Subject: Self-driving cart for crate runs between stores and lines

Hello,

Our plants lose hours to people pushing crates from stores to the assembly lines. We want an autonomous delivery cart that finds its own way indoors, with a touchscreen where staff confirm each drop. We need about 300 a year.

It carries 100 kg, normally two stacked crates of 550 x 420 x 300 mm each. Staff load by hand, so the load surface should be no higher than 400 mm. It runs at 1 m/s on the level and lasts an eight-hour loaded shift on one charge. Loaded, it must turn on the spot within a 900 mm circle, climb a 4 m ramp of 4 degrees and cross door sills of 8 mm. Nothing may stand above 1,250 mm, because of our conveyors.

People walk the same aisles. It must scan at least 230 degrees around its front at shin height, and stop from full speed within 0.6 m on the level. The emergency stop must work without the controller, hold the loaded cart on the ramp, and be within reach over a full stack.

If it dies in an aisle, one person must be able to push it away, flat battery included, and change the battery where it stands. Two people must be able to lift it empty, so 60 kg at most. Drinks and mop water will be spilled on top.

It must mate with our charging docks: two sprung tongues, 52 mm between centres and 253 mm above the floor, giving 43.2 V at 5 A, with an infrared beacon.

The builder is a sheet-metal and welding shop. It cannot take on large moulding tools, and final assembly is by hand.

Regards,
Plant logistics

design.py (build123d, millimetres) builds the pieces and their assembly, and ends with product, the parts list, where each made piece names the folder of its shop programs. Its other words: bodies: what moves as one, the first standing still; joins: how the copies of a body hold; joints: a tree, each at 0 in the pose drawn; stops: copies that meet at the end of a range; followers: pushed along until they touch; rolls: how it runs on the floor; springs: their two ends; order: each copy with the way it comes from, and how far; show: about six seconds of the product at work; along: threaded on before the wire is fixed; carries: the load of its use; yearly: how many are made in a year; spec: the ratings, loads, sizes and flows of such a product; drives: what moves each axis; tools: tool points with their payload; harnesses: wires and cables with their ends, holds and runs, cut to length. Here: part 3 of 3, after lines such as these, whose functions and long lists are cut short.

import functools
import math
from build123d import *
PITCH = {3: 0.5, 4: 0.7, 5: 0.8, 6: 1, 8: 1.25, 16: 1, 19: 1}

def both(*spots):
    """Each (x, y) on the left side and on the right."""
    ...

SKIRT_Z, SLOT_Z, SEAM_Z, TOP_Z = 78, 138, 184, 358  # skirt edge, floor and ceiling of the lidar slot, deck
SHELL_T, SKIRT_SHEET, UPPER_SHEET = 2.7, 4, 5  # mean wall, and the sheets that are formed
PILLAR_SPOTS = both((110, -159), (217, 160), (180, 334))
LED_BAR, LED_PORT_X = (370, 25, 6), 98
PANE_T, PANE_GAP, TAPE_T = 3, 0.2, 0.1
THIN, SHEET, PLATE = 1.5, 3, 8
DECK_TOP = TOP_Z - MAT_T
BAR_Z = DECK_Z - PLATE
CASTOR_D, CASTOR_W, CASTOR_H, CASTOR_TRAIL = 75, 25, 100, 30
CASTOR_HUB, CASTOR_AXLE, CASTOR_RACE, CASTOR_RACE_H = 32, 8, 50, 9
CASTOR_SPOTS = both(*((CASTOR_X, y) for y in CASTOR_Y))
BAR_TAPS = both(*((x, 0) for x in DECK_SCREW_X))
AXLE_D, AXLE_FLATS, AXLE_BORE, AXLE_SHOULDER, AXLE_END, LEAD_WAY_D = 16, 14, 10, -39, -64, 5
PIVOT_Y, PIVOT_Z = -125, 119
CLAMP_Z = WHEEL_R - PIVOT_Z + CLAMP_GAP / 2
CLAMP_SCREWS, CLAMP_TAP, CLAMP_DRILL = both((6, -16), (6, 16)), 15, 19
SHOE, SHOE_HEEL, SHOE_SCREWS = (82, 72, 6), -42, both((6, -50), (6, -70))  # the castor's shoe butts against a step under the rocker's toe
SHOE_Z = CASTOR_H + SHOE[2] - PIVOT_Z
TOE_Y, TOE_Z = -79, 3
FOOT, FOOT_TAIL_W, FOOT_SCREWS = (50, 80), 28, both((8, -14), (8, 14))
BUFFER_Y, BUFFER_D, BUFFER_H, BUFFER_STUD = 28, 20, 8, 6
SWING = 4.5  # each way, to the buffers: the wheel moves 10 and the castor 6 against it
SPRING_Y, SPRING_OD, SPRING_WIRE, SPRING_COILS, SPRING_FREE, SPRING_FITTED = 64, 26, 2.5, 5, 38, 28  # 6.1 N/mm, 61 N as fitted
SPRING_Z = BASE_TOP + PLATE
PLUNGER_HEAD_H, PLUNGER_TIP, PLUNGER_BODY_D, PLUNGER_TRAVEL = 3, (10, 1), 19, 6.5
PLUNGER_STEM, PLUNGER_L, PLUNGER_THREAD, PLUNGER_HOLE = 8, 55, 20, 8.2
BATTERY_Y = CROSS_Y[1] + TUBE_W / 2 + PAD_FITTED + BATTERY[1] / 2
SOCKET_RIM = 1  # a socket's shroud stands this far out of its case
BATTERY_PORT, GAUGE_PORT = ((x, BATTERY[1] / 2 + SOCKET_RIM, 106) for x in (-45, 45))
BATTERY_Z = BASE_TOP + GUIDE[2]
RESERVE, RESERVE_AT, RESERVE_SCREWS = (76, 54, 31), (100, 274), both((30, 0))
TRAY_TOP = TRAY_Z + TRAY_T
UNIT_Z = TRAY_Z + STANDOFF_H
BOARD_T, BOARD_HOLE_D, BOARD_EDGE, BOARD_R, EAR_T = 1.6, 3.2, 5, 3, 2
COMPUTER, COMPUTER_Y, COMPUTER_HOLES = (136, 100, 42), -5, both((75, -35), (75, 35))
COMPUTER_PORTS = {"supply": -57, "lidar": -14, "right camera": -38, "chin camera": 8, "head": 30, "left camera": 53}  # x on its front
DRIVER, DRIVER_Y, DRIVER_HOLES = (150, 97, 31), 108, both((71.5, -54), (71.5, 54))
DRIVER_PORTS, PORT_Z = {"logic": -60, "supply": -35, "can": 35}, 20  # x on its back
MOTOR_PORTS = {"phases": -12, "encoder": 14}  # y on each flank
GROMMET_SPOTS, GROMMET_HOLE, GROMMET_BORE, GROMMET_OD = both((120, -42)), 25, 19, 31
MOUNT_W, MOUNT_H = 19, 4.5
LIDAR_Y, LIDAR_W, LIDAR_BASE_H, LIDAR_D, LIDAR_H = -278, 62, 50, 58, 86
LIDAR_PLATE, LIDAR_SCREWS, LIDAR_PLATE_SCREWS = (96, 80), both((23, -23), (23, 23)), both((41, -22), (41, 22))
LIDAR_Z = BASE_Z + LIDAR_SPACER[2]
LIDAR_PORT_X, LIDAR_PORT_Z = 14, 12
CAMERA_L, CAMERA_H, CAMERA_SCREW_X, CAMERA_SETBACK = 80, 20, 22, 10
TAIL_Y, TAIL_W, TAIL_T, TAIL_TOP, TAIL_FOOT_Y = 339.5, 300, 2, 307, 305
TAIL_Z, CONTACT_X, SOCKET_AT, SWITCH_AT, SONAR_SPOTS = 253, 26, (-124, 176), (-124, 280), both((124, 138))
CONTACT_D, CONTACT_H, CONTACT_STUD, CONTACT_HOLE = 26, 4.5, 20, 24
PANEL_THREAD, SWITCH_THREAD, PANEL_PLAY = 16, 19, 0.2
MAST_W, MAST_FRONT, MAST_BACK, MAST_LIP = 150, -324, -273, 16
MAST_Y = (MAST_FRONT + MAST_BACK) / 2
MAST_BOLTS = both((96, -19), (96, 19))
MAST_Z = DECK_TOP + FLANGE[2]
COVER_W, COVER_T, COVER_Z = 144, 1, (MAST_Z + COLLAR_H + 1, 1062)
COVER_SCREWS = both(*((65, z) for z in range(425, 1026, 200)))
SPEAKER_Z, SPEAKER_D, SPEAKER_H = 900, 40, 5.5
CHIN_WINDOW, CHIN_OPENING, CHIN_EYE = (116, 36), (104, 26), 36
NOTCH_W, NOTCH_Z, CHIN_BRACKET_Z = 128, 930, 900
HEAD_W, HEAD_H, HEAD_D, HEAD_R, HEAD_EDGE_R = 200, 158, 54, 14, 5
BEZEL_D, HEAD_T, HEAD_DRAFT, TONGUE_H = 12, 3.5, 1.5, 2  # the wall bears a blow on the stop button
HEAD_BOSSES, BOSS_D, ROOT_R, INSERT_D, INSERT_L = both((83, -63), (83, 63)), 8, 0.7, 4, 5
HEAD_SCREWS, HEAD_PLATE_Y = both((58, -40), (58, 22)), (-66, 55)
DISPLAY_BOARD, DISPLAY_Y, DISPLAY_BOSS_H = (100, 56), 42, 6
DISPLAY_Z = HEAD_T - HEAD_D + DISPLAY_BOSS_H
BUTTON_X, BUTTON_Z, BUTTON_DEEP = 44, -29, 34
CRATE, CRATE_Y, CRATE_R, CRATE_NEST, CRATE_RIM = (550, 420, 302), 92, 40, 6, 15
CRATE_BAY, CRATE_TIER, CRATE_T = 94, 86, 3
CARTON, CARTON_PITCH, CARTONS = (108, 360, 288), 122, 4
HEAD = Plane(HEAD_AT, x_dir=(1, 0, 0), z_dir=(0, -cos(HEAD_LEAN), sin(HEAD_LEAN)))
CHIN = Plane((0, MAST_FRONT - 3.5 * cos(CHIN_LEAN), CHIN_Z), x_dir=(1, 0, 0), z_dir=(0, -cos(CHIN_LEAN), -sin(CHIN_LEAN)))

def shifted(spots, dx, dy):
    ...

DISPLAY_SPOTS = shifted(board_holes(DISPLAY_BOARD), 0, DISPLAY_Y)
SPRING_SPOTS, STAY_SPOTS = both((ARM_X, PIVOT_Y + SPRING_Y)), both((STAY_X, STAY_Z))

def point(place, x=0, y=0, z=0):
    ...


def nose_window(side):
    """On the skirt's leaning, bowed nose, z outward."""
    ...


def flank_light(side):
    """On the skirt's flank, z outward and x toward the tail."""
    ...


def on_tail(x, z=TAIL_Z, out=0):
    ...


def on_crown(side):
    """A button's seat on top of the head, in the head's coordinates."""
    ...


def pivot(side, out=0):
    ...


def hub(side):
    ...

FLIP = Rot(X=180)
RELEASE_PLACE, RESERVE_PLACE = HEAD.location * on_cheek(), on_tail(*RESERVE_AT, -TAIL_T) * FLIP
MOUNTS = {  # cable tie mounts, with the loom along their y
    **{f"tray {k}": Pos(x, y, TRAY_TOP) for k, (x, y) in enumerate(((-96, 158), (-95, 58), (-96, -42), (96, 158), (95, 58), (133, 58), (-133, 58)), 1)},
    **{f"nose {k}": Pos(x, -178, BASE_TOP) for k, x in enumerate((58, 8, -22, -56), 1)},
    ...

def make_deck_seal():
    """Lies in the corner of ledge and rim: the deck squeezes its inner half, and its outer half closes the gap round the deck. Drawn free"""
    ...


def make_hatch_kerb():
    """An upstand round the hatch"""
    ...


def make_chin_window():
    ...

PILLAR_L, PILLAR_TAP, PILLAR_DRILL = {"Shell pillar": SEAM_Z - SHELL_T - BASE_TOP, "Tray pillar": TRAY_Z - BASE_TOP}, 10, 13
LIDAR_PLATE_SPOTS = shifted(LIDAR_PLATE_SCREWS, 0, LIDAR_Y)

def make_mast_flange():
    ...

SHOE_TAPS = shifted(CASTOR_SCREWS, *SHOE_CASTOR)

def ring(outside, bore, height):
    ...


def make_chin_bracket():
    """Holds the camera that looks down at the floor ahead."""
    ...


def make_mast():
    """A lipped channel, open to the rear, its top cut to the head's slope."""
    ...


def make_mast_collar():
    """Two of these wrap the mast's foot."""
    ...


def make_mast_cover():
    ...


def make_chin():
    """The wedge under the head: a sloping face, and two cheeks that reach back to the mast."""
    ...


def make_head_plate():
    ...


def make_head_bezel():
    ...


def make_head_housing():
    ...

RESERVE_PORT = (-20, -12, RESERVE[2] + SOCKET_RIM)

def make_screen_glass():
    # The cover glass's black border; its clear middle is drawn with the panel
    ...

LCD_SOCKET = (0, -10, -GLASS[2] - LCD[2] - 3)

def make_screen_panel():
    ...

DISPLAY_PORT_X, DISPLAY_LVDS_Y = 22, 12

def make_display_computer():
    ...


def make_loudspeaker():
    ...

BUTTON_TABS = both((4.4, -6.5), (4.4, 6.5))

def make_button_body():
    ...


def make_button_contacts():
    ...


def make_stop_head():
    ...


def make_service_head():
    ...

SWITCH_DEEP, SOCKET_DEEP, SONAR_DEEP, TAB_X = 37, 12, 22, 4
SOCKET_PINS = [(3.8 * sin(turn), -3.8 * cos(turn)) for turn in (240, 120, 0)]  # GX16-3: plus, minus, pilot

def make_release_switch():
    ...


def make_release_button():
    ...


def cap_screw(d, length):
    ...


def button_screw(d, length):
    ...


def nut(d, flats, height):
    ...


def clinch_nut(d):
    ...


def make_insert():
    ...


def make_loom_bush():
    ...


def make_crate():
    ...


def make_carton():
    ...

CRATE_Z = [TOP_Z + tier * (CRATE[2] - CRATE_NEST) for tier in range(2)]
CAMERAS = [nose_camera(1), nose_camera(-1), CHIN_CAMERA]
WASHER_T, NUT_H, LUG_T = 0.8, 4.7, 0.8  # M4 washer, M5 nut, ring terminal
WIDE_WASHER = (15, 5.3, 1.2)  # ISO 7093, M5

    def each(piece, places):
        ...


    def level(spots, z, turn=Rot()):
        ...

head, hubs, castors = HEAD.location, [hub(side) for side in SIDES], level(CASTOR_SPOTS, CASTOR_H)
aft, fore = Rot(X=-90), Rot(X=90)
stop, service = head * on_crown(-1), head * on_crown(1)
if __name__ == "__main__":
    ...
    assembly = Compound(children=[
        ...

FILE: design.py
        Pos() * make_deck_seal(),  # Deck seal-1
        Pos(Z=SEAM_Z + SHELL_T) * make_hatch_kerb(),  # Hatch kerb-1
        *each(ring(9, 4.3, WASHER_T), level(PILLAR_SPOTS, SEAM_Z + SHELL_T)),  # Shell washer
        *each(cap_screw(4, 14), level(PILLAR_SPOTS, SEAM_Z + SHELL_T + WASHER_T)),  # Shell screw

        Pos(0, MAST_Y, DECK_TOP) * make_mast_flange(),  # Mast flange-1
        Pos(0, MAST_Y, MAST_Z) * make_mast(),  # Mast-1
        *each(make_mast_collar(), [Pos(0, MAST_Y, MAST_Z) * Rot(Z=turn) for turn in (0, 180)]),  # Mast collar
        *each(button_screw(8, 20), level(shifted(MAST_BOLTS, 0, MAST_Y), MAST_Z)),  # Mast bolt
        Pos(0, MAST_Y, MAST_Z) * make_loom_bush(),  # Loom bush-1
        Pos(0, MAST_BACK + COVER_T, COVER_Z[0]) * fore * make_mast_cover(),  # Mast cover-1
        *each(clinch_nut(3), [Pos(x, MAST_BACK - THIN, z) * fore for x, z in COVER_SCREWS]),  # Cover nut
        *each(button_screw(3, 5), [Pos(x, MAST_BACK + COVER_T, z) * aft for x, z in COVER_SCREWS]),  # Cover screw
        Pos(0, MAST_BACK, SPEAKER_Z) * fore * make_loudspeaker(),  # Loudspeaker-1
        CHIN.location * make_chin(),  # Chin-1
        Pos(0, MAST_FRONT, CHIN_BRACKET_Z) * make_chin_bracket(),  # Chin bracket-1
        CHIN.location * Pos(Y=CHIN_EYE) * make_chin_window(),  # Chin window-1
        head * Pos(Z=-HEAD_D - SHEET) * make_head_plate(),  # Head plate-1

        head * make_head_housing(),  # Head housing-1
        *each(clinch_nut(5), [head * place for place in level(HEAD_SCREWS, -HEAD_D - SHEET, FLIP)]),  # Head nut
        *each(ring(*WIDE_WASHER), [head * place for place in level(HEAD_SCREWS, HEAD_T - HEAD_D)]),  # Head washer
        *each(button_screw(5, 10), [head * place for place in level(HEAD_SCREWS, HEAD_T - HEAD_D + WIDE_WASHER[2])]),  # Head screw
        head * make_head_bezel(),  # Head bezel-1
        *each(make_insert(), [head * place for place in level(HEAD_BOSSES, -BEZEL_D, FLIP) + level(DISPLAY_SPOTS, DISPLAY_Z)]),  # Insert
        *each(cap_screw(3, 8), [head * place for place in level(HEAD_BOSSES, -BEZEL_D - HEAD_T, FLIP)]),  # Bezel screw
        head * make_screen_glass(),  # Screen glass-1
        head * make_screen_panel(),  # Screen panel-1
        head * Pos(0, DISPLAY_Y, DISPLAY_Z) * make_display_computer(),  # Display computer-1
        *each(button_screw(3, 6), [head * place for place in level(DISPLAY_SPOTS, DISPLAY_Z + BOARD_T)]),  # Display screw
        stop * make_button_body(),  # Stop body-1
        stop * make_stop_head(),  # Stop head-1
        stop * Pos(Z=-HEAD_T) * FLIP * nut(PANEL_THREAD, 19, 4),  # Stop nut-1
        stop * make_button_contacts(),  # Stop contacts-1
        service * make_button_body(),  # Service body-1
        service * make_service_head(),  # Service head-1
        service * Pos(Z=-HEAD_T) * FLIP * nut(PANEL_THREAD, 19, 4),  # Service nut-1
        service * make_button_contacts(),  # Service contacts-1
        RELEASE_PLACE * make_release_switch(),  # Release switch-1
        RELEASE_PLACE * make_release_button(),  # Release button-1
        RELEASE_PLACE * Pos(Z=-HEAD_T) * FLIP * nut(SWITCH_THREAD, 22, 3),  # Release nut-1

        *each(make_crate(), [Pos(0, CRATE_Y, z) for z in CRATE_Z]),  # Crate
        *each(make_carton(), [Pos((k - (CARTONS - 1) / 2) * CARTON_PITCH, CRATE_Y, z + CRATE_T) for z in CRATE_Z for k in range(CARTONS)]),  # Carton
    ])


# Bill of pieces

UP, DOWN, AFT, FORE, LEFT, RIGHT = [0, 0, 1], [0, 0, -1], [0, 1, 0], [0, -1, 0], [1, 0, 0], [-1, 0, 0]
STEEL, PANEL_STEEL, ALLOY, SHEET_ALLOY = "mild steel S235", "steel DC01", "aluminium 6061-T6", "aluminium 5052-H32"
MOTOR = "hub servo motor 5.5 inch, 36 V 150 W, 3 N m rated, 9 N m peak, spring-applied brake 6 N m 8 W, 4096-line encoder, two 6003-2RS"
CASTOR = "swivel castor, top plate 77 x 67 for M6, 75 x 25 polyurethane, 75 kg"
SCREEN = "touchscreen 7 inch, 1024 x 600, LVDS"
STOP = "compact emergency stop M16, red 30 mm head, twist release, 2 NC, 5 A"
SERVICE = "mushroom push button 16 mm, 24 mm green head, momentary, 2 NO"
SWITCH = "stainless latching power switch M19, one pole, 48 V 5 A"
RELEASE = "stainless push button M19, momentary, 1 NO, 48 V 5 A"
SOCKET = "charging socket GX16-3 with nut, 125 V 7 A"
SONAR = "ultrasonic range sensor M16, 5 V 15 mA, JST PH socket in its back"


def xyz(place, x=0, y=0, z=0):
    return [round(v, 3) for v in point(place, x, y, z)]


def way_of(place, x=0, y=0, z=0):
    return [round(v, 5) for v in point(place, x, y, z) - place.position]


def copies(name, last, first=1):
    return [f"{name}-{k}" for k in range(first, last + 1)]


def share(name, n, count):
    """The n-th set of count copies."""
    return copies(name, n * count, (n - 1) * count + 1)


def threads(d, z0, z1, spots=((0, 0),), male=False):
    return [{"male": male, "d": d, "pitch": PITCH[d], "from": [x, y, z0], "to": [x, y, z1]} for x, y in spots]


def made(material, finish, **more):
    return {"material": material, "finish": finish, **more}


def unit(name, material, finish, grams, **more):
    return {"bought": name, "material": material, "finish": finish, "grams": grams, **more}

MADE = {
    "Base plate": made(STEEL, "black paint", threads=threads(3, 0, SHEET, LIDAR_PLATE_SPOTS)),
    **{name: made(STEEL, "black paint") for name in ("Base doubler", "Nose foot", "Sill", "Cross member", "Tail member", "Frame rib", "Castor seat", "Front post", "Middle post", "Rear post", "Top rail")},
    "Post cap": made(STEEL, "black paint", threads=threads(6, PLATE, 0)),
    "Cross bar": made(STEEL, "black paint", threads=threads(5, PLATE, 0, BAR_TAPS)),
    "Mast plate": made(STEEL, "black paint", threads=threads(8, PLATE, 0, MAST_BOLTS)),
    **{name: made(SHEET_ALLOY, "black paint") for name in ("Deck", "Nose deck")},
    **{name: made("rubber NBR", "black rubber") for name in ("Deck mat", "Nose mat")},
    "Pivot foot": made(STEEL, "zinc steel", threads=threads(6, 0, PLATE, FOOT_SCREWS) + threads(6, PLATE, 0, ((0, -BUFFER_Y), (0, BUFFER_Y)))),
    "Pivot cheek": made(STEEL, "zinc steel"),
    "Rocker": made(ALLOY, "aluminium", threads=threads(6, CLAMP_Z, CLAMP_Z + CLAMP_TAP, shifted(CLAMP_SCREWS, 0, -PIVOT_Y)) + threads(6, SHOE_Z, TOE_Z, SHOE_SCREWS)),
    "Castor shoe": made(STEEL, "zinc steel", threads=threads(6, SHOE[2], 0, SHOE_TAPS)),
    "Axle cap": made(ALLOY, "aluminium"),
    "Pivot pin": made("stainless steel 303", "stainless steel"),
    "Rocker spring": made("spring steel", "steel"),
    "Spring plunger": made("brass C360", "brass", threads=threads(PLUNGER_STEM, -PLUNGER_L, PLUNGER_THREAD - PLUNGER_L, male=True)),
    "Battery guide": made("felt", "grey felt"),
    "Lidar collar": made("foam", "black foam"),
    "Battery pad": made("foam", "black foam", flexible=True),
    "Electronics tray": made(SHEET_ALLOY, "aluminium"),
    **{name: made("FR4", "green") for name in ("Power board", "Control board", "Dock board")},
    "Lidar plate": made(SHEET_ALLOY, "aluminium"),
    "Nose bracket": made("galvanised steel DX51D", "zinc steel"),
    **{name: made(PANEL_STEEL, "white paint") for name in ("Tail panel", "Battery door")},
    "Contact block": made("acetal (POM)", "black plastic"),
    "Dock contact": made("brass C360", "nickel", threads=threads(5, -CONTACT_STUD, -4, male=True)),
    **{name: made(ALLOY, "aluminium", threads=threads(4, 0, PILLAR_TAP) + threads(4, length, length - PILLAR_TAP)) for name, length in PILLAR_L.items()},
    **{name: made("ABS", "white plastic") for name in ("Skirt", "Upper shell", "Rim ledge", "Head housing", "Head bezel")},
    **{name: made("acrylic", "black plastic") for name in ("Nose window", "Chin window", "Dock window")},  # black to the eye, clear to infrared
    "Light lens": made("acrylic", "#8ff0ff plastic"),
    **{name: made(STEEL, "white paint") for name in ("Mast flange", "Mast collar", "Head plate")},
    **{name: made(PANEL_STEEL, "white paint") for name in ("Mast", "Mast cover", "Chin", "Chin bracket")},
}

STANDARD = {
    "Post screw": "ISO7380 M6x12", "Rim screw": "ISO7380 M6x12", "Deck screw": "ISO10642 M5x12",
    "Mast bolt": "ISO7380 M8x20", "Castor screw": "ISO7380 M6x10", "Foot screw": "ISO7380 M6x16", "Shoe screw": "ISO7380 M6x16", "Head screw": "ISO7380 M5x10",
    "Tail screw": "ISO7380 M4x8", "Tray screw": "ISO7380 M4x10", "Pillar screw": "ISO7380 M4x10", "Block screw": "ISO7380 M4x12", "Door screw": "ISO7380 M4x10",
    "Cover screw": "ISO7380 M3x5", "Lidar screw": "ISO7380 M3x16", **dict.fromkeys(("Board screw", "Camera screw", "Display screw", "Bracket screw", "Lidar plate screw", "Reserve screw"), "ISO7380 M3x6"),
    "Clamp screw": "ISO4762 M6x35", "Shell screw": "ISO4762 M4x14", "Bezel screw": "ISO4762 M3x8",
    "Shell washer": "ISO7089 M4", "Frame washer": "ISO7089 M6", "Plunger washer": "NYLON M8", "Plunger nut": "ISO7040 M8", "Contact nut": "ISO4032 M5", "Pivot clip": "DIN6799 12",
    "Castor nut": "CLINCH M6", "Stay nut": "CLINCH M4", "Head nut": "CLINCH M5", "Tail nut": "CLINCH M4", "Cover nut": "CLINCH M3", "Bracket nut": "CLINCH M3",
    "Standoff": "STANDOFF M3x8", "Insert": "INSERT M3x5", "Rim insert": "INSERT M6x8",
}

UNITS = {
    "Motor axle": unit(MOTOR, "steel", "steel", 130),
    "Motor stator": unit(MOTOR, "electrical steel M400-50A", "steel", 680),
    "Motor winding": unit(MOTOR, "copper", "copper", 240),
    "Motor encoder": unit(MOTOR, "FR4", "green", 5),
    "Motor brake": unit(MOTOR, "steel", "zinc steel", 620),
    "Brake disc": unit(MOTOR, "phenolic laminate", "brown plastic", 15),
    "Bearing inner ring": unit(MOTOR, "steel", "steel", 16),
    "Bearing outer ring": unit(MOTOR, "steel", "steel", 23),
    "Motor magnets": unit(MOTOR, "steel", "nickel", 280),
    "Pole ring": unit(MOTOR, "ferrite", "black plastic", 8),
    "Motor rim": unit(MOTOR, "aluminium", "dark grey paint", 355),
    "Motor cover": unit(MOTOR, "aluminium", "dark grey paint", 100),
    "Tyre": unit(MOTOR, "rubber", "black rubber", 290),
    "Castor plate": unit(CASTOR, "zinc steel", "zinc steel", 153),
    "Castor fork": unit(CASTOR, "zinc steel", "zinc steel", 194),
    "Castor wheel": unit(CASTOR, "polyurethane", "dark grey plastic", 87),
    "Buffer": unit("polyurethane buffer 20 x 8, 90 Shore A, 2 kN, one stud M6 x 6", "polyurethane", "black rubber", 7, threads=threads(6, 0, -BUFFER_STUD, male=True)),
    "Pivot bush": unit("flanged sintered bush 14 x 20 x 14, flange 26 x 3", "sintered bronze", "bronze", 19),
    "Battery": unit("LiFePO4 battery pack 38.4 V 25 Ah, 12S, with fuse, BMS protection, thermistor, CAN charge gauge and handle", "ABS", "blue plastic", 9000),
    "Reserve battery": unit("battery box with four 9 V primary blocks, 36 V, PTC fuse", "ABS", "black plastic", 170, threads=threads(3, 0, 5, RESERVE_SCREWS)),
    "Computer": unit("fanless navigation computer 12 V 12 W", "aluminium", "dark grey paint", 750),
    "Motor driver": unit("two-channel servo driver 24 to 48 V, 2 x 15 A, CAN, with logic supply and enable input", "aluminium", "black paint", 450),
    "Lidar": unit("2D lidar 905 nm, 270 degrees, 25 m, 12 V 3 W, Ethernet", "aluminium", "black plastic", 230, threads=threads(3, 0, 7, LIDAR_SCREWS)),
    "Depth camera": unit("depth camera 79 x 63 degrees, USB 5 V 2 W", "aluminium", "black plastic", 45, threads=threads(3, -CAMERA_H, 6 - CAMERA_H, both((CAMERA_SCREW_X, 0)))),
    "LED bar": unit("LED light bar 370 mm, ice blue, 12 V 2.4 W", "aluminium", "aluminium", 60),
    "Screen glass": unit(SCREEN, "glass", "black plastic", 20),
    "Screen panel": unit(SCREEN, "glass", "#7fdcff plastic", 170),
    "Display computer": unit("Android display computer 12 V 5 W with Wi-Fi aerial and amplifier", "FR4", "green", 60),
    "Loudspeaker": unit("flat voice loudspeaker 40 mm, 8 ohm 1 W, with leads", "steel", "zinc steel", 11),
    **{name: piece for kind, sold, colour in (("Stop", STOP, "red"), ("Service", SERVICE, "green")) for name, piece in (
        (f"{kind} body", unit(sold, "PA6", "black plastic", 5, threads=threads(PANEL_THREAD, -9.5, -0.5, male=True))),
        (f"{kind} head", unit(sold, "PA6", f"{colour} plastic", 6)),
        (f"{kind} nut", unit(sold, "PA6", "grey plastic", 1.5, threads=threads(PANEL_THREAD, 0, 4))),
        (f"{kind} contacts", unit(sold, "PA6", "grey plastic", 5)))},
    **{name: piece for kind, sold, ring_nut in (("Power", SWITCH, "Switch nut"), ("Release", RELEASE, "Release nut")) for name, piece in (
        (f"{kind} switch", unit(sold, "stainless steel", "stainless steel", 20, threads=threads(SWITCH_THREAD, 0, -16, male=True))),
        (f"{kind} button", unit(sold, "stainless steel", "stainless steel", 3.6)),
        (ring_nut, unit(sold, "brass", "nickel", 4.2, threads=threads(SWITCH_THREAD, 0, 3))))},
    "Charge socket": unit(SOCKET, "zinc", "nickel", 12, threads=threads(PANEL_THREAD, 0, 11.5, male=True)),
    "Socket nut": unit(SOCKET, "brass", "nickel", 1.4, threads=threads(PANEL_THREAD, 0, 2)),
    "Sonar": unit(SONAR, "PA6", "black plastic", 10, threads=threads(PANEL_THREAD, 0, -SONAR_DEEP, male=True)),
    "Sonar nut": unit(SONAR, "PA6", "black plastic", 1, threads=threads(PANEL_THREAD, 0, 4)),
    "Grommet": unit("rubber grommet for a 25 mm hole, 25 x 19, 2 mm panel", "rubber", "black rubber", 3, flexible=True),
    "Loom bush": unit("push-in cable bush 38 x 34 x 20", "rubber", "black rubber", 6, flexible=True),
    "Lidar spacer": unit("spacer 7 x 3.2 x 8", "aluminium", "aluminium", 0.7),
    "Head washer": unit("wide washer ISO 7093, 5.3 x 15 x 1.2", "steel", "zinc steel", 1.5),
    "Tube plug": unit("ribbed plug for tube 40 x 20 x 1.5", "HDPE", "black plastic", 3),
    "Edge trim": unit("self-adhesive edge grommet strip for 3 mm sheet, 80 long", "rubber", "black rubber", 1.5, flexible=True),
    "Deck seal": unit("self-adhesive closed-cell EPDM sponge strip 10 x 10, soft, 2.2 m, ends bonded", "foam", "black foam", 28),
    "Seam seal": unit("self-adhesive closed-cell EPDM sponge strip 6 x 4, 456 long", "foam", "black foam", 1.5),
    "Hatch kerb": unit("self-adhesive closed-cell EPDM sponge strip 4 x 6, 1.4 m", "foam", "black foam", 4.5),
    "Tie mount": unit("adhesive cable tie mount 19 x 19", "PA6", "white plastic", 1),
    "Crate": unit("slatted stacking crate 550 x 420 x 300", "PP", "#3f6cf5 plastic", 2000, prop=True),
    "Carton": unit("carton of goods", "card", "white", 3000, prop=True),
}

# Axes

HANDS = ((1, 1, "left"), (2, -1, "right"))  # copy number, side, name
CORNERS = ("front left", "rear left", "front right", "rear right")
FIXED_IN_MOTOR, TURNING_IN_MOTOR = ("Motor axle", "Motor stator", "Motor winding", "Motor encoder", "Motor brake"), ("Motor rim", "Motor magnets", "Pole ring", "Motor cover", "Brake disc", "Tyre")
BUTTONS = (("Stop", HEAD.location * on_crown(-1)), ("Service", HEAD.location * on_crown(1)))

# With 100 kg, each wheel takes 1 N m on the level, and 5.6 for the seconds that a 5 degree ramp lasts; at rest there its brake holds 4.6 of its 6.
# The controller brakes with no more than the brakes' 6 N m, which is what the tyres grip. It holds the speed to 1 m/s on slopes up to 1 degree, 0.7 up to 3
# and 0.4 up to 5, ahead of time from the ramps in its map and always by its inertial sensor; it backs off a steeper slope, and parks on none.
bodies, joints, stops, drives, followers, springs = {"frame": ["Base plate-1"]}, [], [], [], [], []
for n, side, hand in HANDS:
    arm, wheel, plunger, seat = f"{hand} arm", f"{hand} wheel", f"{hand} plunger", Pos(*SPRING_SPOTS[n - 1], SPRING_Z)
    bodies[arm] = ([f"{name}-{n}" for name in ("Rocker", "Axle cap", "Castor shoe", *FIXED_IN_MOTOR)] + share("Pivot bush", n, 2) + share("Clamp screw", n, 4) + share("Shoe screw", n, 4)
                   + share("Bearing inner ring", n, 2) + [f"Castor plate-{2 * n - 1}"] + share("Castor screw", 2 * n - 1, 4))
    bodies[wheel] = [f"{name}-{n}" for name in TURNING_IN_MOTOR] + share("Bearing outer ring", n, 2)
    bodies[plunger] = [f"{name}-{n}" for name in ("Spring plunger", "Plunger washer", "Plunger nut")]
    joints += [
        {"name": arm, "type": "hinge", "on": "frame", "moves": arm, "at": xyz(pivot(side)), "axis": LEFT, "range": [-SWING, SWING], "holds_by": "load"},  # the floor under its two wheels sets it
        {"name": wheel, "type": "hinge", "on": arm, "moves": wheel, "at": xyz(hub(side)), "axis": LEFT},
        {"name": plunger, "type": "slide", "on": "frame", "moves": plunger, "at": xyz(seat, z=-PLATE / 2), "axis": UP, "range": [-PLUNGER_TRAVEL, 0]},
    ]
    stops += [{"joint": arm, "at": at, "between": [f"Rocker-{n}", buffer]} for at, buffer in zip((SWING, -SWING), share("Buffer", n, 2))]
    stops += [{"joint": plunger, "at": at, "between": [f"{name}-{n}", f"Pivot foot-{n}"]} for at, name in ((0, "Plunger washer"), (-PLUNGER_TRAVEL, "Spring plunger"))]
    followers.append({"joint": plunger, "between": [f"Spring plunger-{n}", f"Rocker-{n}"], "toward": 1})
    springs.append({"copy": f"Rocker spring-{n}", "from": ["frame", xyz(seat)], "to": [plunger, xyz(seat, z=SPRING_FITTED)]})
    drives.append({"joint": wheel, "by": [f"Motor stator-{n}", f"Motor magnets-{n}"], "rated": 3, "peak": 9, "speed": 820, "brake": True})  # 1 m/s
for n, (corner, carrier, (x, y)) in enumerate(zip(CORNERS, ("left arm", "frame", "right arm", "frame"), CASTOR_SPOTS), 1):
    bodies[f"{corner} fork"], bodies[f"{corner} castor"] = [f"Castor fork-{n}"], [f"Castor wheel-{n}"]
    joints += [
        {"name": f"{corner} swivel", "type": "hinge", "on": carrier, "moves": f"{corner} fork", "at": [x, y, CASTOR_H - CASTOR_RACE_H], "axis": UP},
        {"name": f"{corner} castor", "type": "hinge", "on": f"{corner} fork", "moves": f"{corner} castor", "at": [x, y + CASTOR_TRAIL, CASTOR_D / 2], "axis": LEFT},
    ]
for name, copy, place, travel in (*((f"{kind.lower()} button", f"{kind} head-1", place, 4) for kind, place in BUTTONS), ("power button", "Power button-1", on_tail(*SWITCH_AT), 2.5),
                                  ("release button", "Release button-1", RELEASE_PLACE, 2.5)):
    bodies[name] = [copy]
    joints.append({"name": name, "type": "slide", "on": "frame", "moves": name, "at": xyz(place, z=2), "axis": way_of(place, z=-1), "range": [0, travel]})

# Joins

MOUNT_COPY = dict(zip(MOUNTS, copies("Tie mount", len(MOUNTS))))
MOUNT_HOSTS = {"tray": "Electronics tray-1", "tail": "Electronics tray-1", "nose": "Base plate-1", "panel": "Tail panel-1", "roof": "Tail panel-1", "rail": "Top rail-2", "mast": "Mast-1"}
POST_COPIES = [f"{which} post-{n}" for which in ("Front", "Middle", "Rear") for n in (1, 2)]


def mounts_on(where):
    return [copy for name, copy in MOUNT_COPY.items() if name.startswith(where)]


def joined(how, host, guests):
    return [[guest, host, how] for guest in guests]


joins = [
    # MIG fillet welds
    *joined("weld", "Base plate-1", copies("Base doubler", 2) + copies("Nose foot", 2) + copies("Sill", 2) + copies("Cross member", 2) + copies("Castor seat", 2) + copies("Middle post", 2) + copies("Frame rib", 2) + ["Tail member-1"]),
    *[join for n in (1, 2) for join in joined("weld", f"Cross member-{n}", copies("Sill", 2)) + joined("weld", f"Frame rib-{n}", [f"Middle post-{n}", f"Castor seat-{n}"])],
    *[join for n in (1, 2) for join in joined("weld", f"Sill-{n}", [f"Front post-{n}", f"Castor seat-{n}"]) + joined("weld", f"Castor seat-{n}", [f"Rear post-{n}"])
      + joined("weld", f"Top rail-{n}", ["Mast plate-1", *copies("Cross bar", 3)]) + joined("weld", f"Pivot foot-{n}", share("Pivot cheek", n, 2))],
    *[[cap, tube, "weld"] for cap, tube in zip(copies("Post cap", 6), POST_COPIES)],
    # TIG welds, dressed before the mast is coated
    *joined("weld", "Mast-1", ["Mast flange-1", "Chin bracket-1", "Chin-1", "Head plate-1", *copies("Mast collar", 2)]),
    *joined("weld", "Mast flange-1", copies("Mast collar", 2)),
    # Bushes are r7 in reamed H7 seats; the axle caps' screws take 4 N m
    *[join for n in (1, 2) for join in joined("press", f"Rocker-{n}", share("Pivot bush", n, 2)) + joined("clamp", f"Motor axle-{n}", [f"Axle cap-{n}"])],
    # Self-clinching nuts and standoffs: the sheet flows into their serrated undercut
    *[join for n in (1, 2) for join in joined("press", f"Castor seat-{n}", share("Castor nut", n, 4))],
    *[join for n in (1, 2) for join in joined("press", f"Nose bracket-{n}", share("Bracket nut", n, 2))],
    *joined("press", "Mast-1", copies("Cover nut", 8)),
    *joined("press", "Head plate-1", copies("Head nut", 4)),
    *joined("press", "Electronics tray-1", copies("Standoff", 18) + copies("Stay nut", 2)),
    *joined("press", "Tail panel-1", copies("Tail nut", 10) + copies("Standoff", 20, 19)),
    # The knurled inserts are melted in
    *joined("press", "Head bezel-1", copies("Insert", 4)),
    *joined("press", "Head housing-1", copies("Insert", 8, 5)),
    *joined("press", "Rim ledge-1", copies("Rim insert", 6)),
    # Pushed in by hand
    ["Loom bush-1", "Mast flange-1", "press"],
    *[[plug, tube, "press"] for plug, tube in zip(copies("Tube plug", 10), 2 * copies("Sill", 2) + 2 * copies("Top rail", 2) + 2 * ["Tail member-1"])],
    # Adhesive backing and tape; acrylic adhesive round the panes in the skirt and round the rim's ledge
    *joined("glue", "Skirt-1", copies("Nose window", 2) + copies("Light lens", 2) + copies("LED bar", 2) + ["Lidar collar-1"]),
    *[join for where, host in MOUNT_HOSTS.items() for join in joined("glue", host, mounts_on(where))],
    *joined("glue", "Base plate-1", copies("Edge trim", 2)),
    ["Deck mat-1", "Deck-1", "glue"], ["Nose mat-1", "Nose deck-1", "glue"],
    ["Rim ledge-1", "Upper shell-1", "glue"], ["Hatch kerb-1", "Upper shell-1", "glue"], ["Deck seal-1", "Rim ledge-1", "glue"], ["Seam seal-1", "Nose deck-1", "glue"],
    *[[guide, host, "glue"] for guide, host in zip(copies("Battery guide", 6), 2 * ["Base plate-1"] + copies("Sill", 2) + 2 * ["Electronics tray-1"])],
    ["Battery pad-1", "Cross member-2", "glue"], ["Battery pad-2", "Battery door-1", "glue"], ["Dock window-1", "Tail panel-1", "glue"],
    ["Chin window-1", "Chin-1", "glue"], ["Screen glass-1", "Head bezel-1", "glue"], ["Loudspeaker-1", "Mast cover-1", "glue"],
    ["Crate-1", "Deck mat-1", "rests"], ["Crate-2", "Crate-1", "rests"],
    *[join for n in (1, 2) for join in joined("rests", f"Crate-{n}", share("Carton", n, CARTONS))],
]


# Order of assembly. Screws take medium threadlocker, or a nylon patch where they touch ABS; the pivot pins are greased

def put(what, way=None, travel=30):
    step = {"put": [what] if isinstance(what, str) else what}
    return {**step, "from": way, "travel": travel} if way else step


def group(name, *steps):
    return {"group": name, "steps": list(steps)}


def castor_unit(n):
    return [f"Castor {part}-{n}" for part in ("plate", "fork", "wheel")]


def drive_module(n, side, hand):
    out, inward = [side, 0, 0], [-side, 0, 0]
    motor = [f"{name}-{n}" for name in FIXED_IN_MOTOR + TURNING_IN_MOTOR] + share("Bearing inner ring", n, 2) + share("Bearing outer ring", n, 2)
    return [
        group(f"{hand} pivot bracket", put(f"Pivot foot-{n}"), put(share("Pivot cheek", n, 2), UP)),
        group(f"{hand} rocker", put(f"Rocker-{n}"), put(f"Pivot bush-{2 * n - 1}", out), put(f"Pivot bush-{2 * n}", inward), put(f"Castor shoe-{n}", DOWN), put(share("Shoe screw", n, 4), DOWN),
              put(motor, out, 40), put(f"Axle cap-{n}", DOWN, 80), put(share("Clamp screw", n, 4), DOWN, 80)),
        group(f"{hand} drive", put(f"@{hand} pivot bracket"), put(share("Buffer", n, 2), UP, 60), put(f"Rocker spring-{n}", UP), put(f"Spring plunger-{n}", UP, 60),
              put(f"Plunger washer-{n}", DOWN), put(f"Plunger nut-{n}", DOWN),  # while a bench press holds the plunger down
              put(f"@{hand} rocker", UP, 140), put(f"Pivot pin-{n}", out, 60), put(f"Pivot clip-{n}", UP)),
        put(f"@{hand} drive", UP, 360), put(share("Foot screw", n, 4), DOWN),
    ]


def camera_module(n, side, hand):
    return [
        group(f"{hand} camera", put(f"Nose bracket-{n}"), put(share("Bracket nut", n, 2), UP, 6),
              put(f"Depth camera-{n}", way_of(nose_window(side), z=1)), put(share("Camera screw", n, 2), way_of(nose_window(side), z=-1), 8)),
        put(f"@{hand} camera", UP, 60), put(share("Bracket screw", n, 2), DOWN),
    ]


def button_steps(kind, place):
    return [put([f"{kind} body-1", f"{kind} head-1"], way_of(place, z=1)), put(f"{kind} nut-1", way_of(place, z=-1), 12), put(f"{kind} contacts-1", way_of(place, z=-1), 12)]


TO_USER, TO_MAST = way_of(HEAD.location, z=1), way_of(HEAD.location, z=-1)

order = [
    *[group(f"{hand} seat", put(f"Castor seat-{n}"), put(share("Castor nut", n, 4), UP)) for n, side, hand in HANDS],
    group("frame", put("Base plate-1"), put([*copies("Base doubler", 2), *copies("Nose foot", 2), "Tail member-1"], DOWN), put(copies("Sill", 2), UP), put(copies("Cross member", 2), UP, 60),
          *[put(f"@{hand} seat", UP, 50) for n, side, hand in HANDS], put(POST_COPIES, UP), put(copies("Frame rib", 2), UP, 270), put(copies("Post cap", 6), UP)),
    put("@frame"), put(share("Tube plug", 1, 2), FORE), put(share("Tube plug", 2, 2), AFT), put("Edge trim-1", LEFT), put("Edge trim-2", RIGHT),
    put("Tube plug-9", LEFT), put("Tube plug-10", RIGHT), put(copies("Battery guide", 2), UP), put("Battery guide-3", RIGHT, 8), put("Battery guide-4", LEFT, 8), put("Battery pad-1", AFT),
    *[step for hand in HANDS for step in drive_module(*hand)],
    *[put(castor_unit(n), DOWN) for n in range(1, 5)], put(copies("Castor screw", 16), DOWN, 110),
    put(copies("Shell pillar", 6) + copies("Tray pillar", 4), UP), put(copies("Pillar screw", 10), DOWN),
    group("tail", put("Tail panel-1"), put(copies("Tail nut", 4), UP), put(copies("Tail nut", 10, 5), FORE), put(copies("Standoff", 20, 19), UP), put("Dock window-1", AFT),
          put("Dock board-1", DOWN), put(copies("Board screw", 20, 19), DOWN), put(["Reserve battery-1", *mounts_on("panel")], FORE, 40), put(copies("Reserve screw", 2), AFT), put(mounts_on("roof"), UP),
          put("Contact block-1", AFT), put(copies("Block screw", 2), AFT), put(copies("Dock contact", 2), AFT), put(copies("Contact nut", 2), FORE), put(copies("Contact nut", 4, 3), FORE),
          put("Charge socket-1", FORE), put("Socket nut-1", AFT), put(["Power switch-1", "Power button-1"], AFT, 45), put("Switch nut-1", FORE, 45),
          put(copies("Sonar", 2), AFT), put(copies("Sonar nut", 2), FORE)),
    group("lidar", put("Lidar plate-1"), put(copies("Lidar spacer", 4), UP), put("Lidar-1", UP), put(copies("Lidar screw", 4), DOWN)),
    put("@lidar", DOWN, 110), put(copies("Lidar plate screw", 4), DOWN),
    *[step for hand in HANDS for step in camera_module(*hand)],
    put(mounts_on("nose"), UP),
    group("electronics", put("Electronics tray-1"), put(copies("Standoff", 18), DOWN), put(copies("Stay nut", 2), FORE), put(copies("Grommet", 2), UP),
          put(copies("Battery guide", 6, 5) + mounts_on("tail"), DOWN), put(mounts_on("tray"), UP),
          put(["Computer-1", "Motor driver-1", "Power board-1", "Control board-1"], UP), put(copies("Board screw", 18), UP, 60)),
    put("@electronics", UP, 150), put(copies("Tray screw", 4), UP),
    put("@tail", AFT, 60), put(copies("Tail screw", 4), DOWN), put(copies("Tail screw", 6, 5), AFT),
    group("skirt", put("Skirt-1"), put("Lidar collar-1", DOWN), *[step for n, side, hand in HANDS for step in (
        put(f"Nose window-{n}", way_of(nose_window(side), z=1)), put(f"LED bar-{n}", way_of(flank_light(side), z=-1)), put(f"Light lens-{n}", way_of(flank_light(side), z=1)))]),
    group("ledge", put("Rim ledge-1"), put(copies("Rim insert", 6), UP)),
    group("upper shell", put("Upper shell-1"), put("Hatch kerb-1", UP, 180), put("@ledge", UP), put("Deck seal-1", UP)),
    put("@skirt", UP, 290), put("@upper shell", UP, 180), put(copies("Shell washer", 6), UP), put(copies("Shell screw", 6), UP),
    group("top frame", put(copies("Top rail", 2)), put(["Mast plate-1", *copies("Cross bar", 3)], UP)),
    group("top frame with mounts", put("@top frame"), put(mounts_on("rail"), DOWN), put(share("Tube plug", 3, 2), FORE), put(share("Tube plug", 4, 2), AFT)),
    put("@top frame with mounts", UP, 70), put(copies("Frame washer", 12), UP), put(copies("Post screw", 6) + copies("Rim screw", 6), UP),
    put("Nose deck-1", UP), put("Nose mat-1", UP),
    group("channel", put("Mast-1"), put(copies("Cover nut", 8), FORE, 20)),  # pressed in before the sides are folded
    group("head plate", put("Head plate-1"), put(copies("Head nut", 4), TO_MAST)),
    group("mast", put("Mast flange-1"), put("@channel", UP), put("Mast collar-1", AFT, 40), put("Mast collar-2", FORE, 40), put("Chin bracket-1", AFT, 80), put("Chin-1", FORE), put("@head plate", TO_USER)),
    put("@mast", UP), put(copies("Mast bolt", 4), UP), put("Seam seal-1", UP), put("Loom bush-1", UP, 60), put(mounts_on("mast"), AFT, 60),
    group("head", put("Head housing-1"), put(copies("Insert", 8, 5), TO_USER), put("Display computer-1", TO_USER, 50), put(copies("Display screw", 4), TO_USER),
          *[step for button in BUTTONS for step in button_steps(*button)],
          put(["Release switch-1", "Release button-1"], way_of(RELEASE_PLACE, z=1), 45), put("Release nut-1", way_of(RELEASE_PLACE, z=-1), 40)),
    put("@head", TO_USER, 70), put(copies("Head washer", 4), TO_USER, 50), put(copies("Head screw", 4), TO_USER, 50),
    put("Depth camera-3", way_of(CHIN.location, z=1)), put(copies("Camera screw", 6, 5), way_of(CHIN.location, z=-1)), put("Chin window-1", way_of(CHIN.location, z=1)),
    group("screen", put("Head bezel-1"), put(copies("Insert", 4), TO_MAST), put(["Screen glass-1", "Screen panel-1"], TO_USER)),
    put("@screen", TO_USER), put(copies("Bezel screw", 4), TO_MAST, 55),
    group("mast cover", put("Mast cover-1"), put("Loudspeaker-1", FORE)),
    put("@mast cover", AFT), put(copies("Cover screw", 8), AFT),
    group("deck", put("Deck-1"), put("Deck mat-1", UP)),
    put("@deck", UP), put(copies("Deck screw", 12), UP),
    group("door", put("Battery door-1"), put("Battery pad-2", FORE)),
    put("Battery-1", AFT, 380), put("@door", AFT, 80), put(copies("Door screw", 4), AFT),
    *[step for n in (1, 2) for step in (put(f"Crate-{n}", UP), put(share("Carton", n, CARTONS), UP, 310))],
]


# Pin-outs of the boards' sockets, from pin 1 on
PINS = {
    "battery": ["GND", "BAT"],
    "drive": ["GND", "VDRIVE"],
    "charge": ["DOCK", "SOCKET", "SWITCH", "PILOT", "GND", "GND", "GND"],
    "logic": ["VSW", "ENABLE", "GND"],
    "brake": ["VBRAKE", "GND"],
    "reserve": ["RESERVE", "GND"],
    "front": ["NAV_12V", "NAV_12V", "GND", "GND"],
    "head": ["+12V", "+12V", "+12V", "STOP_COIL", "VRELEASE", "GND", "GND", "BUTTON", "ENABLE", "RELEASED"],
    "link": ["+12V", "+5V", "GND", "BAT_SENSE", "DRIVE_SENSE", "DOCK_SENSE", "DRIVE_ON", "ARM", "STOP_SENSE", "PLUGGED", "BUTTON"],
    "can": ["CANH", "CANL", "GND"],
    "host": ["TX", "RX", "GND"],
    "lights": ["+12V", "LIGHT_L", "+12V", "LIGHT_R"],
    "sensors": ["+3V3", "GND", "IR_L", "IR_R", "+5V", "GND", "SONAR_L", "+5V", "GND", "SONAR_R"],
}

# Wiring
#   VBAT    38.4 V, 25 Ah pack, 30 A fuse: feeds the drive relay K1. The pack's gauge reports charge, current and temperature by CAN
#   VSW     38.4 V, 1.7 A, through a 3 A fuse and the soft-start FET Q3: both converters 1.1 A, the driver's logic with both encoders 0.1 A, and the brake relay K2.
#           The power switch carries only Q3's gate and a wetting current, 3 mA; the bus charges at 1.1 A for 27 ms
#   VDRIVE  38.4 V, 20 A peak, from K1: the driver's power stages, and from them each hub motor (5 A, 15 A peak a phase)
#   VBRAKE  38.4 V, from K2: each motor's brake coil (0.25 A)
#   VRELEASE  the pack ahead of the switch, or the 36 V reserve battery, each through a PTC fuse and a diode. While the release button in the head is held, it feeds VBRAKE
#           through K2's resting contact: the cart can be pushed when it is stopped, off, flat or dead, and the brakes close again when the hand lets go
#   12 V    5 A converter, 2.9 A. NAV_12V, 4 A fuse: computer 1 A, its three USB cameras 0.55 A, lidar 0.25 A.
#           +12V, 3 A PTC fuse: display computer 0.4 A, lights 0.4 A, relay coils 0.25 A
#   +5V     1 A converter: control board with its 3.3 V regulator, dock board, sonars
#   CHARGE  43.2 V, 5 A, from the dock contacts or the socket, each through a diode, then a 7.5 A fuse. The charger's plug grounds PILOT, which holds both relays off
#   The stop button's first contact feeds both relay coils, its second the driver's enable input. So it cuts the drives twice and lets the brakes close,
#   at once and without the controller, as does any loss of supply. The controller tells a welded K1 by VDRIVE not falling, and keeps both relays off
#   until the service button is pressed
#   Soldered ends and ring terminals are made on the bench, before their panel is fitted


def socket(on, by, place, at, out, row=LEFT, **more):
    """An end on a bought unit; at, out and row are in the coordinates of place."""
    return {"on": on, "by": by, "at": xyz(place, *at), "out": way_of(place, *out), "row": way_of(place, *row), **more}


def on_board(board, ref, **more):
    return {"board": f"{board} board-1", "ref": ref, **more}


def ties(bundle_d, *names):
    return {name: {"tie": MOUNT_COPY[name], "at": xyz(MOUNTS[name], z=MOUNT_H + bundle_d / 2), "along": way_of(MOUNTS[name], y=1)} for name in names}


def pin_for_pin(nets, start, end, size, amps, first=1):
    colours = {"GND": "black", "+12V": "yellow", "+5V": "red", "+3V3": "orange", "BAT": "red", "VDRIVE": "red", "VSW": "orange", "RESERVE": "red"}
    return [[net, f"{start}.{first + k}", f"{end}.{k + 1}", f"{size} {colours.get(net, ('white', 'blue', 'green', 'grey', 'violet')[k % 5])}", amps if net in colours else 0.01] for k, net in enumerate(nets)]


def computer_port(name, by):
    return socket("Computer-1", by, COMPUTER_PLACE, (COMPUTER_PORTS[name], -COMPUTER[1] / 2 - SOCKET_RIM, 0), FORE)


def lidar_port(side, by):
    return socket("Lidar-1", by, Pos(0, LIDAR_Y, LIDAR_Z), (side * LIDAR_PORT_X, LIDAR_W / 2 + SOCKET_RIM, LIDAR_PORT_Z), AFT)


def driver_port(name, by):
    return socket("Motor driver-1", by, DRIVER_PLACE, (DRIVER_PORTS[name], DRIVER[1] / 2 + SOCKET_RIM, 0), AFT)


def camera_port(n):
    return socket(f"Depth camera-{n}", "USB-C", CAMERAS[n - 1], (CAMERA_L / 2, 0, -CAMERA_H / 2), LEFT, AFT, exit=AFT)


def display_port(x, z, by):
    return socket("Display computer-1", by, DISPLAY_PLACE, (x, -DISPLAY_BOARD[1] / 2, z), FORE)


def button_tabs(kind, place, **more):
    return socket(f"{kind} contacts-1", "solder", place, (0, 0, -BUTTON_DEEP), DOWN, pins={str(k): xyz(place, x, y, -BUTTON_DEEP) for k, (x, y) in enumerate(BUTTON_TABS, 1)}, **more)


def in_head(x, y, z):
    return xyz(HEAD.location, x, y, z)


COMPUTER_PLACE, DRIVER_PLACE = Pos(0, COMPUTER_Y, UNIT_Z + PORT_Z), Pos(0, DRIVER_Y, UNIT_Z + PORT_Z)
DISPLAY_PLACE = HEAD.location * Pos(0, DISPLAY_Y, DISPLAY_Z + BOARD_T)
BATTERY_PLACE, SPEAKER_PLUG = Pos(0, BATTERY_Y, BATTERY_Z), [-38, MAST_FRONT + 6, 820]
TRAY_FITTED, TAIL_FITTED = "Tray screw-4", "Tail screw-6"

harnesses = [
    {"name": "Battery", "after": TAIL_FITTED,  # plugged and unplugged through the doorway
     "ends": {"pack": socket("Battery-1", "XT60", BATTERY_PLACE, BATTERY_PORT, AFT, after="Battery-1"), "power": on_board("Power", "J1"),
              "gauge": socket("Battery-1", "JST PA 3", BATTERY_PLACE, GAUGE_PORT, AFT, after="Battery-1"), "control": on_board("Control", "J7", keyed="the same bus and pins as the driver's socket")},
     "runs": [["power", 175, [-14, 292, 284], [-46, 304, 250], [-48, 322, 212], "pack"],
              {"via": ["control", 125, [56, 290, 262], [48, 306, 220], "gauge"], "cover": "twisted"}],
     "wires": pin_for_pin(PINS["battery"], "power", "pack", "AWG12 silicone", 21) + pin_for_pin(PINS["can"], "control", "gauge", "AWG24", 0.01)},
    {"name": "Reserve", "after": TAIL_FITTED,
     "ends": {"power": on_board("Power", "J10"), "box": socket("Reserve battery-1", "JST XH 2", RESERVE_PLACE, RESERVE_PORT, UP)},
     "runs": [["power", 110, [30, 256, 272], [68, 276, 274], "box"]],
     "wires": pin_for_pin(PINS["reserve"], "power", "box", "AWG22", 0.5)},
    {"name": "Driver logic", "after": TRAY_FITTED,
     "ends": {"power": on_board("Power", "J7"), "driver": driver_port("logic", "JST VH 3")},
     "runs": [["power", 75, [-52, 196, 272], "driver"]],
     "wires": pin_for_pin(PINS["logic"], "power", "driver", "AWG22", 0.1)},
    {"name": "Drive supply", "after": TRAY_FITTED,
     "ends": {"power": on_board("Power", "J2", keyed="female on the board"), "driver": {**driver_port("supply", "XT60"), "keyed": "the battery's lead is too short to reach it"}},
     "runs": [["power", 100, [-26, 204, 286], [-32, 188, 264], "driver"]],
     "wires": pin_for_pin(PINS["drive"], "power", "driver", "AWG12 silicone", 20)},
    {"name": "Board link", "after": TRAY_FITTED,
     "ends": {"power": on_board("Power", "J6"), "control": on_board("Control", "J1")},
     "runs": [["power", 112, [28, 210, 275], "control"]],
     "wires": pin_for_pin(PINS["link"], "power", "control", "AWG24", 0.6)},
    {"name": "CAN", "after": TRAY_FITTED,
     "ends": {"control": on_board("Control", "J2"), "driver": driver_port("can", "JST XH 3")},
     "runs": [{"via": ["control", 95, [75, 198, 264], [45, 180, 255], "driver"], "cover": "twisted"}],
     "wires": pin_for_pin(PINS["can"], "control", "driver", "AWG24", 0.01)},
    {"name": "Host link", "after": TRAY_FITTED,
     "ends": {"control": on_board("Control", "J3"), "computer": socket("Computer-1", "JST PH 3", COMPUTER_PLACE, (COMPUTER[0] / 2 + SOCKET_RIM, 0, 0), LEFT, AFT)},
     "holds": ties(3.5, "tray 4", "tray 5"),
     "runs": [{"via": ["control", 85, [99, 200, 258], [97, 180, 236], "tray 4", 105, "tray 5", 80, [93, 18, 243], "computer"], "cover": "twisted"}],
     "wires": [["TX>RX", "control.1", "computer.1", "AWG24 white", 0.01], ["RX>TX", "control.2", "computer.2", "AWG24 blue", 0.01], ["GND", "control.3", "computer.3", "AWG24 black", 0.01]]},
    {"name": "Front supply", "after": TRAY_FITTED,
     "ends": {"power": on_board("Power", "J4"), "computer": computer_port("supply", "pluggable 3.81 2"), "lidar": lidar_port(-1, "JST XH 2")},
     "holds": ties(4, "tray 1", "tray 2", "tray 3", "nose 3"),
     "runs": [["power", 85, [-94, 195, 266], [-96, 180, 240], "tray 1", 105, "tray 2", 105, "tray 3"],
              ["tray 3", 90, [-90, -72, 240], [-70, -84, 250], "computer"],
              ["tray 3", 275, [-84, -80, 237], [-66, -106, 218], [-42, -120, 135], [-24, -148, 92], "nose 3", 70, "lidar"]],
     "wires": [["NAV_12V", "power.1", "computer.1", "AWG22 yellow", 1.6], ["GND", "power.3", "computer.2", "AWG22 black", 1.6],
               ["NAV_12V", "power.2", "lidar.1", "AWG22 yellow", 0.25], ["GND", "power.4", "lidar.2", "AWG22 black", 0.25]]},
    {"name": "Lidar data", "after": TRAY_FITTED,
     "ends": {"computer": computer_port("lidar", "RJ45"), "lidar": lidar_port(1, "RJ45")},
     "holds": ties(5, "nose 2"),
     "runs": [["computer", 225, [-12, -112, 222], [4, -120, 130], "nose 2", 50, "lidar"]],
     "cables": [{"kind": "Cat6", "d": 4.5, "from": "computer", "to": "lidar"}]},
    {"name": "Charge and switch", "after": TAIL_FITTED,
     "ends": {"power": on_board("Power", "J3"),
              **{pole: socket(f"Contact nut-{n}", "ring M5", on_tail(side * CONTACT_X), (0, 0, -NUT_H), FORE, DOWN) for pole, n, side in (("plus", 1, 1), ("minus", 2, -1))},
              "socket": socket("Charge socket-1", "solder", on_tail(*SOCKET_AT), (0, 0, -TAIL_T - SOCKET_DEEP), DOWN,
                               pins={str(k): xyz(on_tail(*SOCKET_AT), x, y, -TAIL_T - SOCKET_DEEP) for k, (x, y) in enumerate(SOCKET_PINS, 1)}),
              "switch": socket("Power switch-1", "solder", on_tail(*SWITCH_AT), (0, 0, -SWITCH_DEEP), DOWN, pitch=2 * TAB_X)},
     "holds": ties(4, "panel 3"),
     "runs": [["power", 95, [-90, 306, 284], "panel 3"], ["panel 3", 46, "minus"], ["panel 3", 100, [-20, 327, 278], [8, 328, 279], "plus"],
              ["power", 160, [-102, 292, 274], [-108, 300, 225], [-118, 300, 188], "socket"], ["power", 70, [-112, 276, 282], "switch"]],
     "wires": [["DOCK", "power.1", "plus.1", "AWG18 red", 5], ["GND", "power.5", "minus.1", "AWG18 black", 5],
               ["SOCKET", "power.2", "socket.1", "AWG18 red", 5], ["GND", "power.6", "socket.2", "AWG18 black", 5], ["PILOT", "power.4", "socket.3", "AWG22 white", 0.01],
               ["SWITCH", "power.3", "switch.1", "AWG22 orange", 0.01], ["GND", "power.7", "switch.2", "AWG22 black", 0.01]]},
    {"name": "Tail sensors", "after": TAIL_FITTED,
     "ends": {"control": on_board("Control", "J5"), "dock": on_board("Dock", "J1", keyed="a blue housing; the lights' is white"),
              **{hand: socket(f"Sonar-{n}", "JST PH 3", on_tail(*SONAR_SPOTS[n - 1]), (0, 0, -SONAR_DEEP), DOWN) for n, side, hand in HANDS}},
     "holds": ties(2, "panel 1", "panel 2", "panel 4", "panel 5"),
     "runs": [["control", 120, "dock"], ["control", 110, [92, 294, 246], "panel 4", 90, [112, 296, 146], "left"],
              ["control", 90, [80, 296, 244], [74, 322, 236], "panel 1", 115, "panel 2", 70, "panel 5", 90, [-112, 296, 146], "right"]],
     "wires": pin_for_pin(PINS["sensors"][:4], "control", "dock", "AWG26", 0.01) + pin_for_pin(PINS["sensors"][4:7], "control", "left", "AWG26", 0.02, 5)
     + pin_for_pin(PINS["sensors"][7:], "control", "right", "AWG26", 0.02, 8)},
    {"name": "Lights", "after": "@skirt",
     "ends": {"control": on_board("Control", "J4"), **{hand: socket(f"LED bar-{n}", "JST PH 2", flank_light(side), (LED_PORT_X, 0, -SHELL_T - TAPE_T - LED_BAR[2] - 5), DOWN) for n, side, hand in HANDS}},
     "holds": ties(3, "tail 1", "tail 2", "roof 1", "roof 2"),
     "runs": [["control", 115, [112, 286, 260], [108, 298, 236], [106, 290, 215], "tail 1", 150, [122, 228, 205], [175, 220, 170], "left"],
              ["control", 130, [104, 290, 305], "roof 1", 123, "roof 2", 180, [-100, 298, 308], [-112, 294, 250], [-110, 294, 218], "tail 2", 150, [-122, 228, 205], [-175, 220, 170], "right"]],
     "wires": pin_for_pin(PINS["lights"][:2], "control", "left", "AWG24", 0.2) + pin_for_pin(PINS["lights"][2:], "control", "right", "AWG24", 0.2, 3)},

    {"name": "Head loom", "after": "Head screw-4",
     "ends": {"power": on_board("Power", "J5"), "network": computer_port("head", "RJ45"), "usb": computer_port("chin camera", "USB-A"),
              "camera": camera_port(3), "display": display_port(0, 7, "RJ45"), "supply": display_port(-DISPLAY_PORT_X, 3.5, "JST XH 2"),
              "stop": button_tabs(*BUTTONS[0]), "service": button_tabs(*BUTTONS[1]),
              "release": socket("Release switch-1", "solder", RELEASE_PLACE, (0, 0, -SWITCH_DEEP), DOWN, pitch=2 * TAB_X)},
     "holds": {**ties(7, "rail 1", "rail 2", "rail 3", "rail 4"), **ties(10, "mast 1", "mast 2", "mast 3", "mast 4"),
               "foot": {"at": [0, MAST_Y, BAR_Z - 20], "along": UP}},
     "runs": [{"via": ["power", 110, [-68, 192, 285], "rail 1", 115, "rail 2", 115, "rail 3", 115, "rail 4", 145, [-42, -258, 285], [-10, -290, 292], "foot"], "cover": "braid"},
              ["network", 275, [22, -180, 248], [4, -280, 272], "foot"], ["usb", 260, [6, -180, 256], [0, -275, 282], "foot"],
              ["foot", 135, "mast 1", 133, "mast 2", 133, "mast 3", 133, "mast 4"],
              ["mast 4", 162, [30, -298, 895], [52, -308, 942], "camera"],
              ["mast 4", 195, [0, -315, 940], "display"], ["mast 4", 215, [-12, -314, 940], in_head(-20, -30, -44), "supply"],
              {"via": ["mast 4", 255, [-22, -310, 940], in_head(-28, -36, -46), in_head(-42, 10, -29), "stop"], "cover": "tape"},
              ["mast 4", 255, [14, -312, 940], in_head(28, -36, -46), in_head(42, 10, -29), "service"],
              ["mast 4", 235, [-16, -306, 940], in_head(-20, -40, -36), in_head(-34, -12, -26), "release"]],
     "wires": [["+12V", "power.1", "supply.1", "AWG22 yellow", 0.4], ["GND", "power.6", "supply.2", "AWG22 black", 0.4],
               ["+12V", "power.2", "stop.1", "AWG22 yellow", 0.25], ["STOP_COIL", "power.4", "stop.2", "AWG22 red", 0.25],
               ["ENABLE", "power.9", "stop.3", "AWG22 white", 0.01], ["+12V", "power.3", "stop.4", "AWG22 yellow", 0.01],
               ["BUTTON", "power.8", "service.1", "AWG22 green", 0.01], ["GND", "power.7", "service.2", "AWG22 black", 0.01],
               ["VRELEASE", "power.5", "release.1", "AWG22 orange", 0.5], ["RELEASED", "power.10", "release.2", "AWG22 brown", 0.5]],
     "cables": [{"kind": "Cat6", "d": 4.5, "from": "network", "to": "display"}, {"kind": "USB cable", "d": 3.5, "from": "usb", "to": "camera", "amps": 0.4}]},
    {"name": "Screen", "after": "Head screw-4",
     "ends": {"display": socket("Display computer-1", "DF13 20", DISPLAY_PLACE, (0, DISPLAY_LVDS_Y, 4), UP), "panel": socket("Screen panel-1", "DF13 20", HEAD.location, LCD_SOCKET, AFT)},
     "runs": [["display", 95, in_head(8, 42, -20), in_head(22, 22, -17), "panel"]],
     "cables": [{"kind": "screened LVDS cable", "d": 3, "from": "display", "to": "panel", "amps": 0.3}]},  # backlight and touch
    {"name": "Sound", "after": "Head screw-4",
     "ends": {"display": display_port(DISPLAY_PORT_X, 3.5, "JST PH 2"), "plug": {"on": "Mast-1", "by": "JST SM 2", "at": SPEAKER_PLUG, "out": UP, "row": LEFT, "mates": "Loudspeaker.plug"}},
     "holds": ties(2, "mast 5"),
     "runs": [{"via": ["display", 210, in_head(16, -28, -50), [20, -290, 975], [-32, -300, 920], "mast 5", 50, "plug"], "cover": "twisted"}],
     "wires": [["SPK+", "display.1", "plug.1", "AWG26 red", 0.35], ["SPK-", "display.2", "plug.2", "AWG26 black", 0.35]]},
    {"name": "Loudspeaker", "after": "@mast cover",  # its own leads, which come away with the cover
     "ends": {"plug": {"on": "Mast-1", "by": "JST SM 2", "at": SPEAKER_PLUG, "out": DOWN, "row": LEFT, "mates": "Sound.plug"},
              "speaker": socket("Loudspeaker-1", "lead", Pos(0, MAST_BACK, SPEAKER_Z), (0, -SPEAKER_H, 0), FORE)},
     "runs": [{"via": ["plug", 180, [-32, -302, 782], [-16, -288, 830], [-4, -294, 885], "speaker"], "cover": "twisted"}],
     "wires": [["SPK+", "plug.1", "speaker.1", "AWG26 red", 0.35], ["SPK-", "plug.2", "speaker.2", "AWG26 black", 0.35]]},
]
for n, side, hand in HANDS:
    camera_tie, motor_tie = f"nose {3 * n - 2}", f"tray {5 + n}"
    brake_run = [95, "tray 10", 110, [115, 190, 240], "tray 8", 85, [24, 196, 262]] if side > 0 else [95, "tray 9", 85, [-131, 192, 262]]
    harnesses += [
        {"name": f"{hand.title()} motor", "after": TRAY_FITTED,
         "ends": {"motor": socket(f"Motor axle-{n}", "lead", hub(side), (0, 0, AXLE_END), DOWN),
                  **{name: socket("Motor driver-1", by, DRIVER_PLACE, (side * (DRIVER[0] / 2 + SOCKET_RIM), MOTOR_PORTS[name], 0), [side, 0, 0], AFT)
                     for name, by in (("phases", "MR30"), ("encoder", "Micro-Fit 2x4"))},
                  "brake": on_board("Power", f"J{10 - n}", keyed="both brake sockets are wired alike")},
         "holds": {**ties(9, motor_tie), **ties(3, *(hold for hold in brake_run if isinstance(hold, str)))},
         "runs": [["motor", 320, [side * 110, -2, 100], [side * 112, -22, 165], [*GROMMET_SPOTS[n - 1], TRAY_TOP], [side * 126, -10, 262], [side * 132, 30, 240], motor_tie],
                  [motor_tie, 73, "phases"], [motor_tie, 107, [side * 126, 108, 244], "encoder"], [motor_tie, *brake_run, "brake"]],
         "cables": [{"kind": "3x1.0 flex motor cable", "d": 5, "from": "motor", "to": "phases",
                     "cores": [[net, str(k), str(k), colour, 5] for k, (net, colour) in enumerate(zip("UVW", ("yellow", "green", "blue")), 1)]},
                    {"kind": "2x0.25 flex cable", "d": 3, "from": "motor", "to": "brake", "cores": [["VBRAKE", "12", "1", "brown", 0.25], ["GND", "13", "2", "white", 0.25]]},
                    {"kind": "8x0.08 screened flex cable", "d": 4, "from": "motor", "to": "encoder",
                     "cores": [[net, str(k + 3), str(k), colour, 0.05] for k, (net, colour) in enumerate(zip(
                         ("ENC_5V", "ENC_0V", "A", "B", "HALL_U", "HALL_V", "HALL_W", "NTC"), ("red", "black", "white", "grey", "yellow", "green", "blue", "brown")), 1)]}]},
        {"name": f"{hand.title()} camera", "after": TRAY_FITTED,
         "ends": {"computer": computer_port(f"{hand} camera", "USB-A"), "camera": camera_port(n)},
         "holds": ties(4, camera_tie),
         "runs": [["computer", 220, [side * 48, -115, 222], [side * 56, -128, 130], camera_tie, 150, "camera"]],
         "cables": [{"kind": "USB cable", "d": 3.5, "from": "computer", "to": "camera", "amps": 0.4}]},
    ]

SWIVELS = [f"{corner} swivel" for corner in CORNERS]

product = {
    "name": "Autonomous delivery cart, 100 kg",
    "yearly": 300,
    "pieces": {**{name: {"folder": name.lower().replace(" ", "_"), **piece} for name, piece in MADE.items()}, **{name: {"bought": size} for name, size in STANDARD.items()}, **UNITS},
    "bodies": bodies,
    "joins": joins,
    "joints": joints,
    "stops": stops,
    "followers": followers,
    "springs": springs,
    "drives": drives,
    "rolls": {"along": FORE, "wheels": [[f"{hand} wheel", f"Tyre-{n}"] for n, side, hand in HANDS] + [[f"{corner} castor", f"Castor wheel-{n}"] for n, corner in enumerate(CORNERS, 1)]},
    "tools": [{"on": "Deck-1", "at": [0, CRATE_Y, TOP_Z], "payload_kg": 100}],
    "carries": [{"on": ["Deck-1"], "newtons": 981}],
    "harnesses": harnesses,
    "order": order,
    "show": [
        {"move": {"service button": 4}, "seconds": 0.3},
        {"move": {"service button": 0}, "light": True, "seconds": 0.3},
        {"move": {"roll": 900}, "seconds": 2},
        {"move": dict.fromkeys(SWIVELS, 180), "seconds": 0.8},
        {"move": {"roll": 0}, "seconds": 2},
        {"move": {"stop button": 4}, "seconds": 0.3},
    ],
    "spec": {"grams": 52000, "volts": 38.4, "run_hours": 8},
}
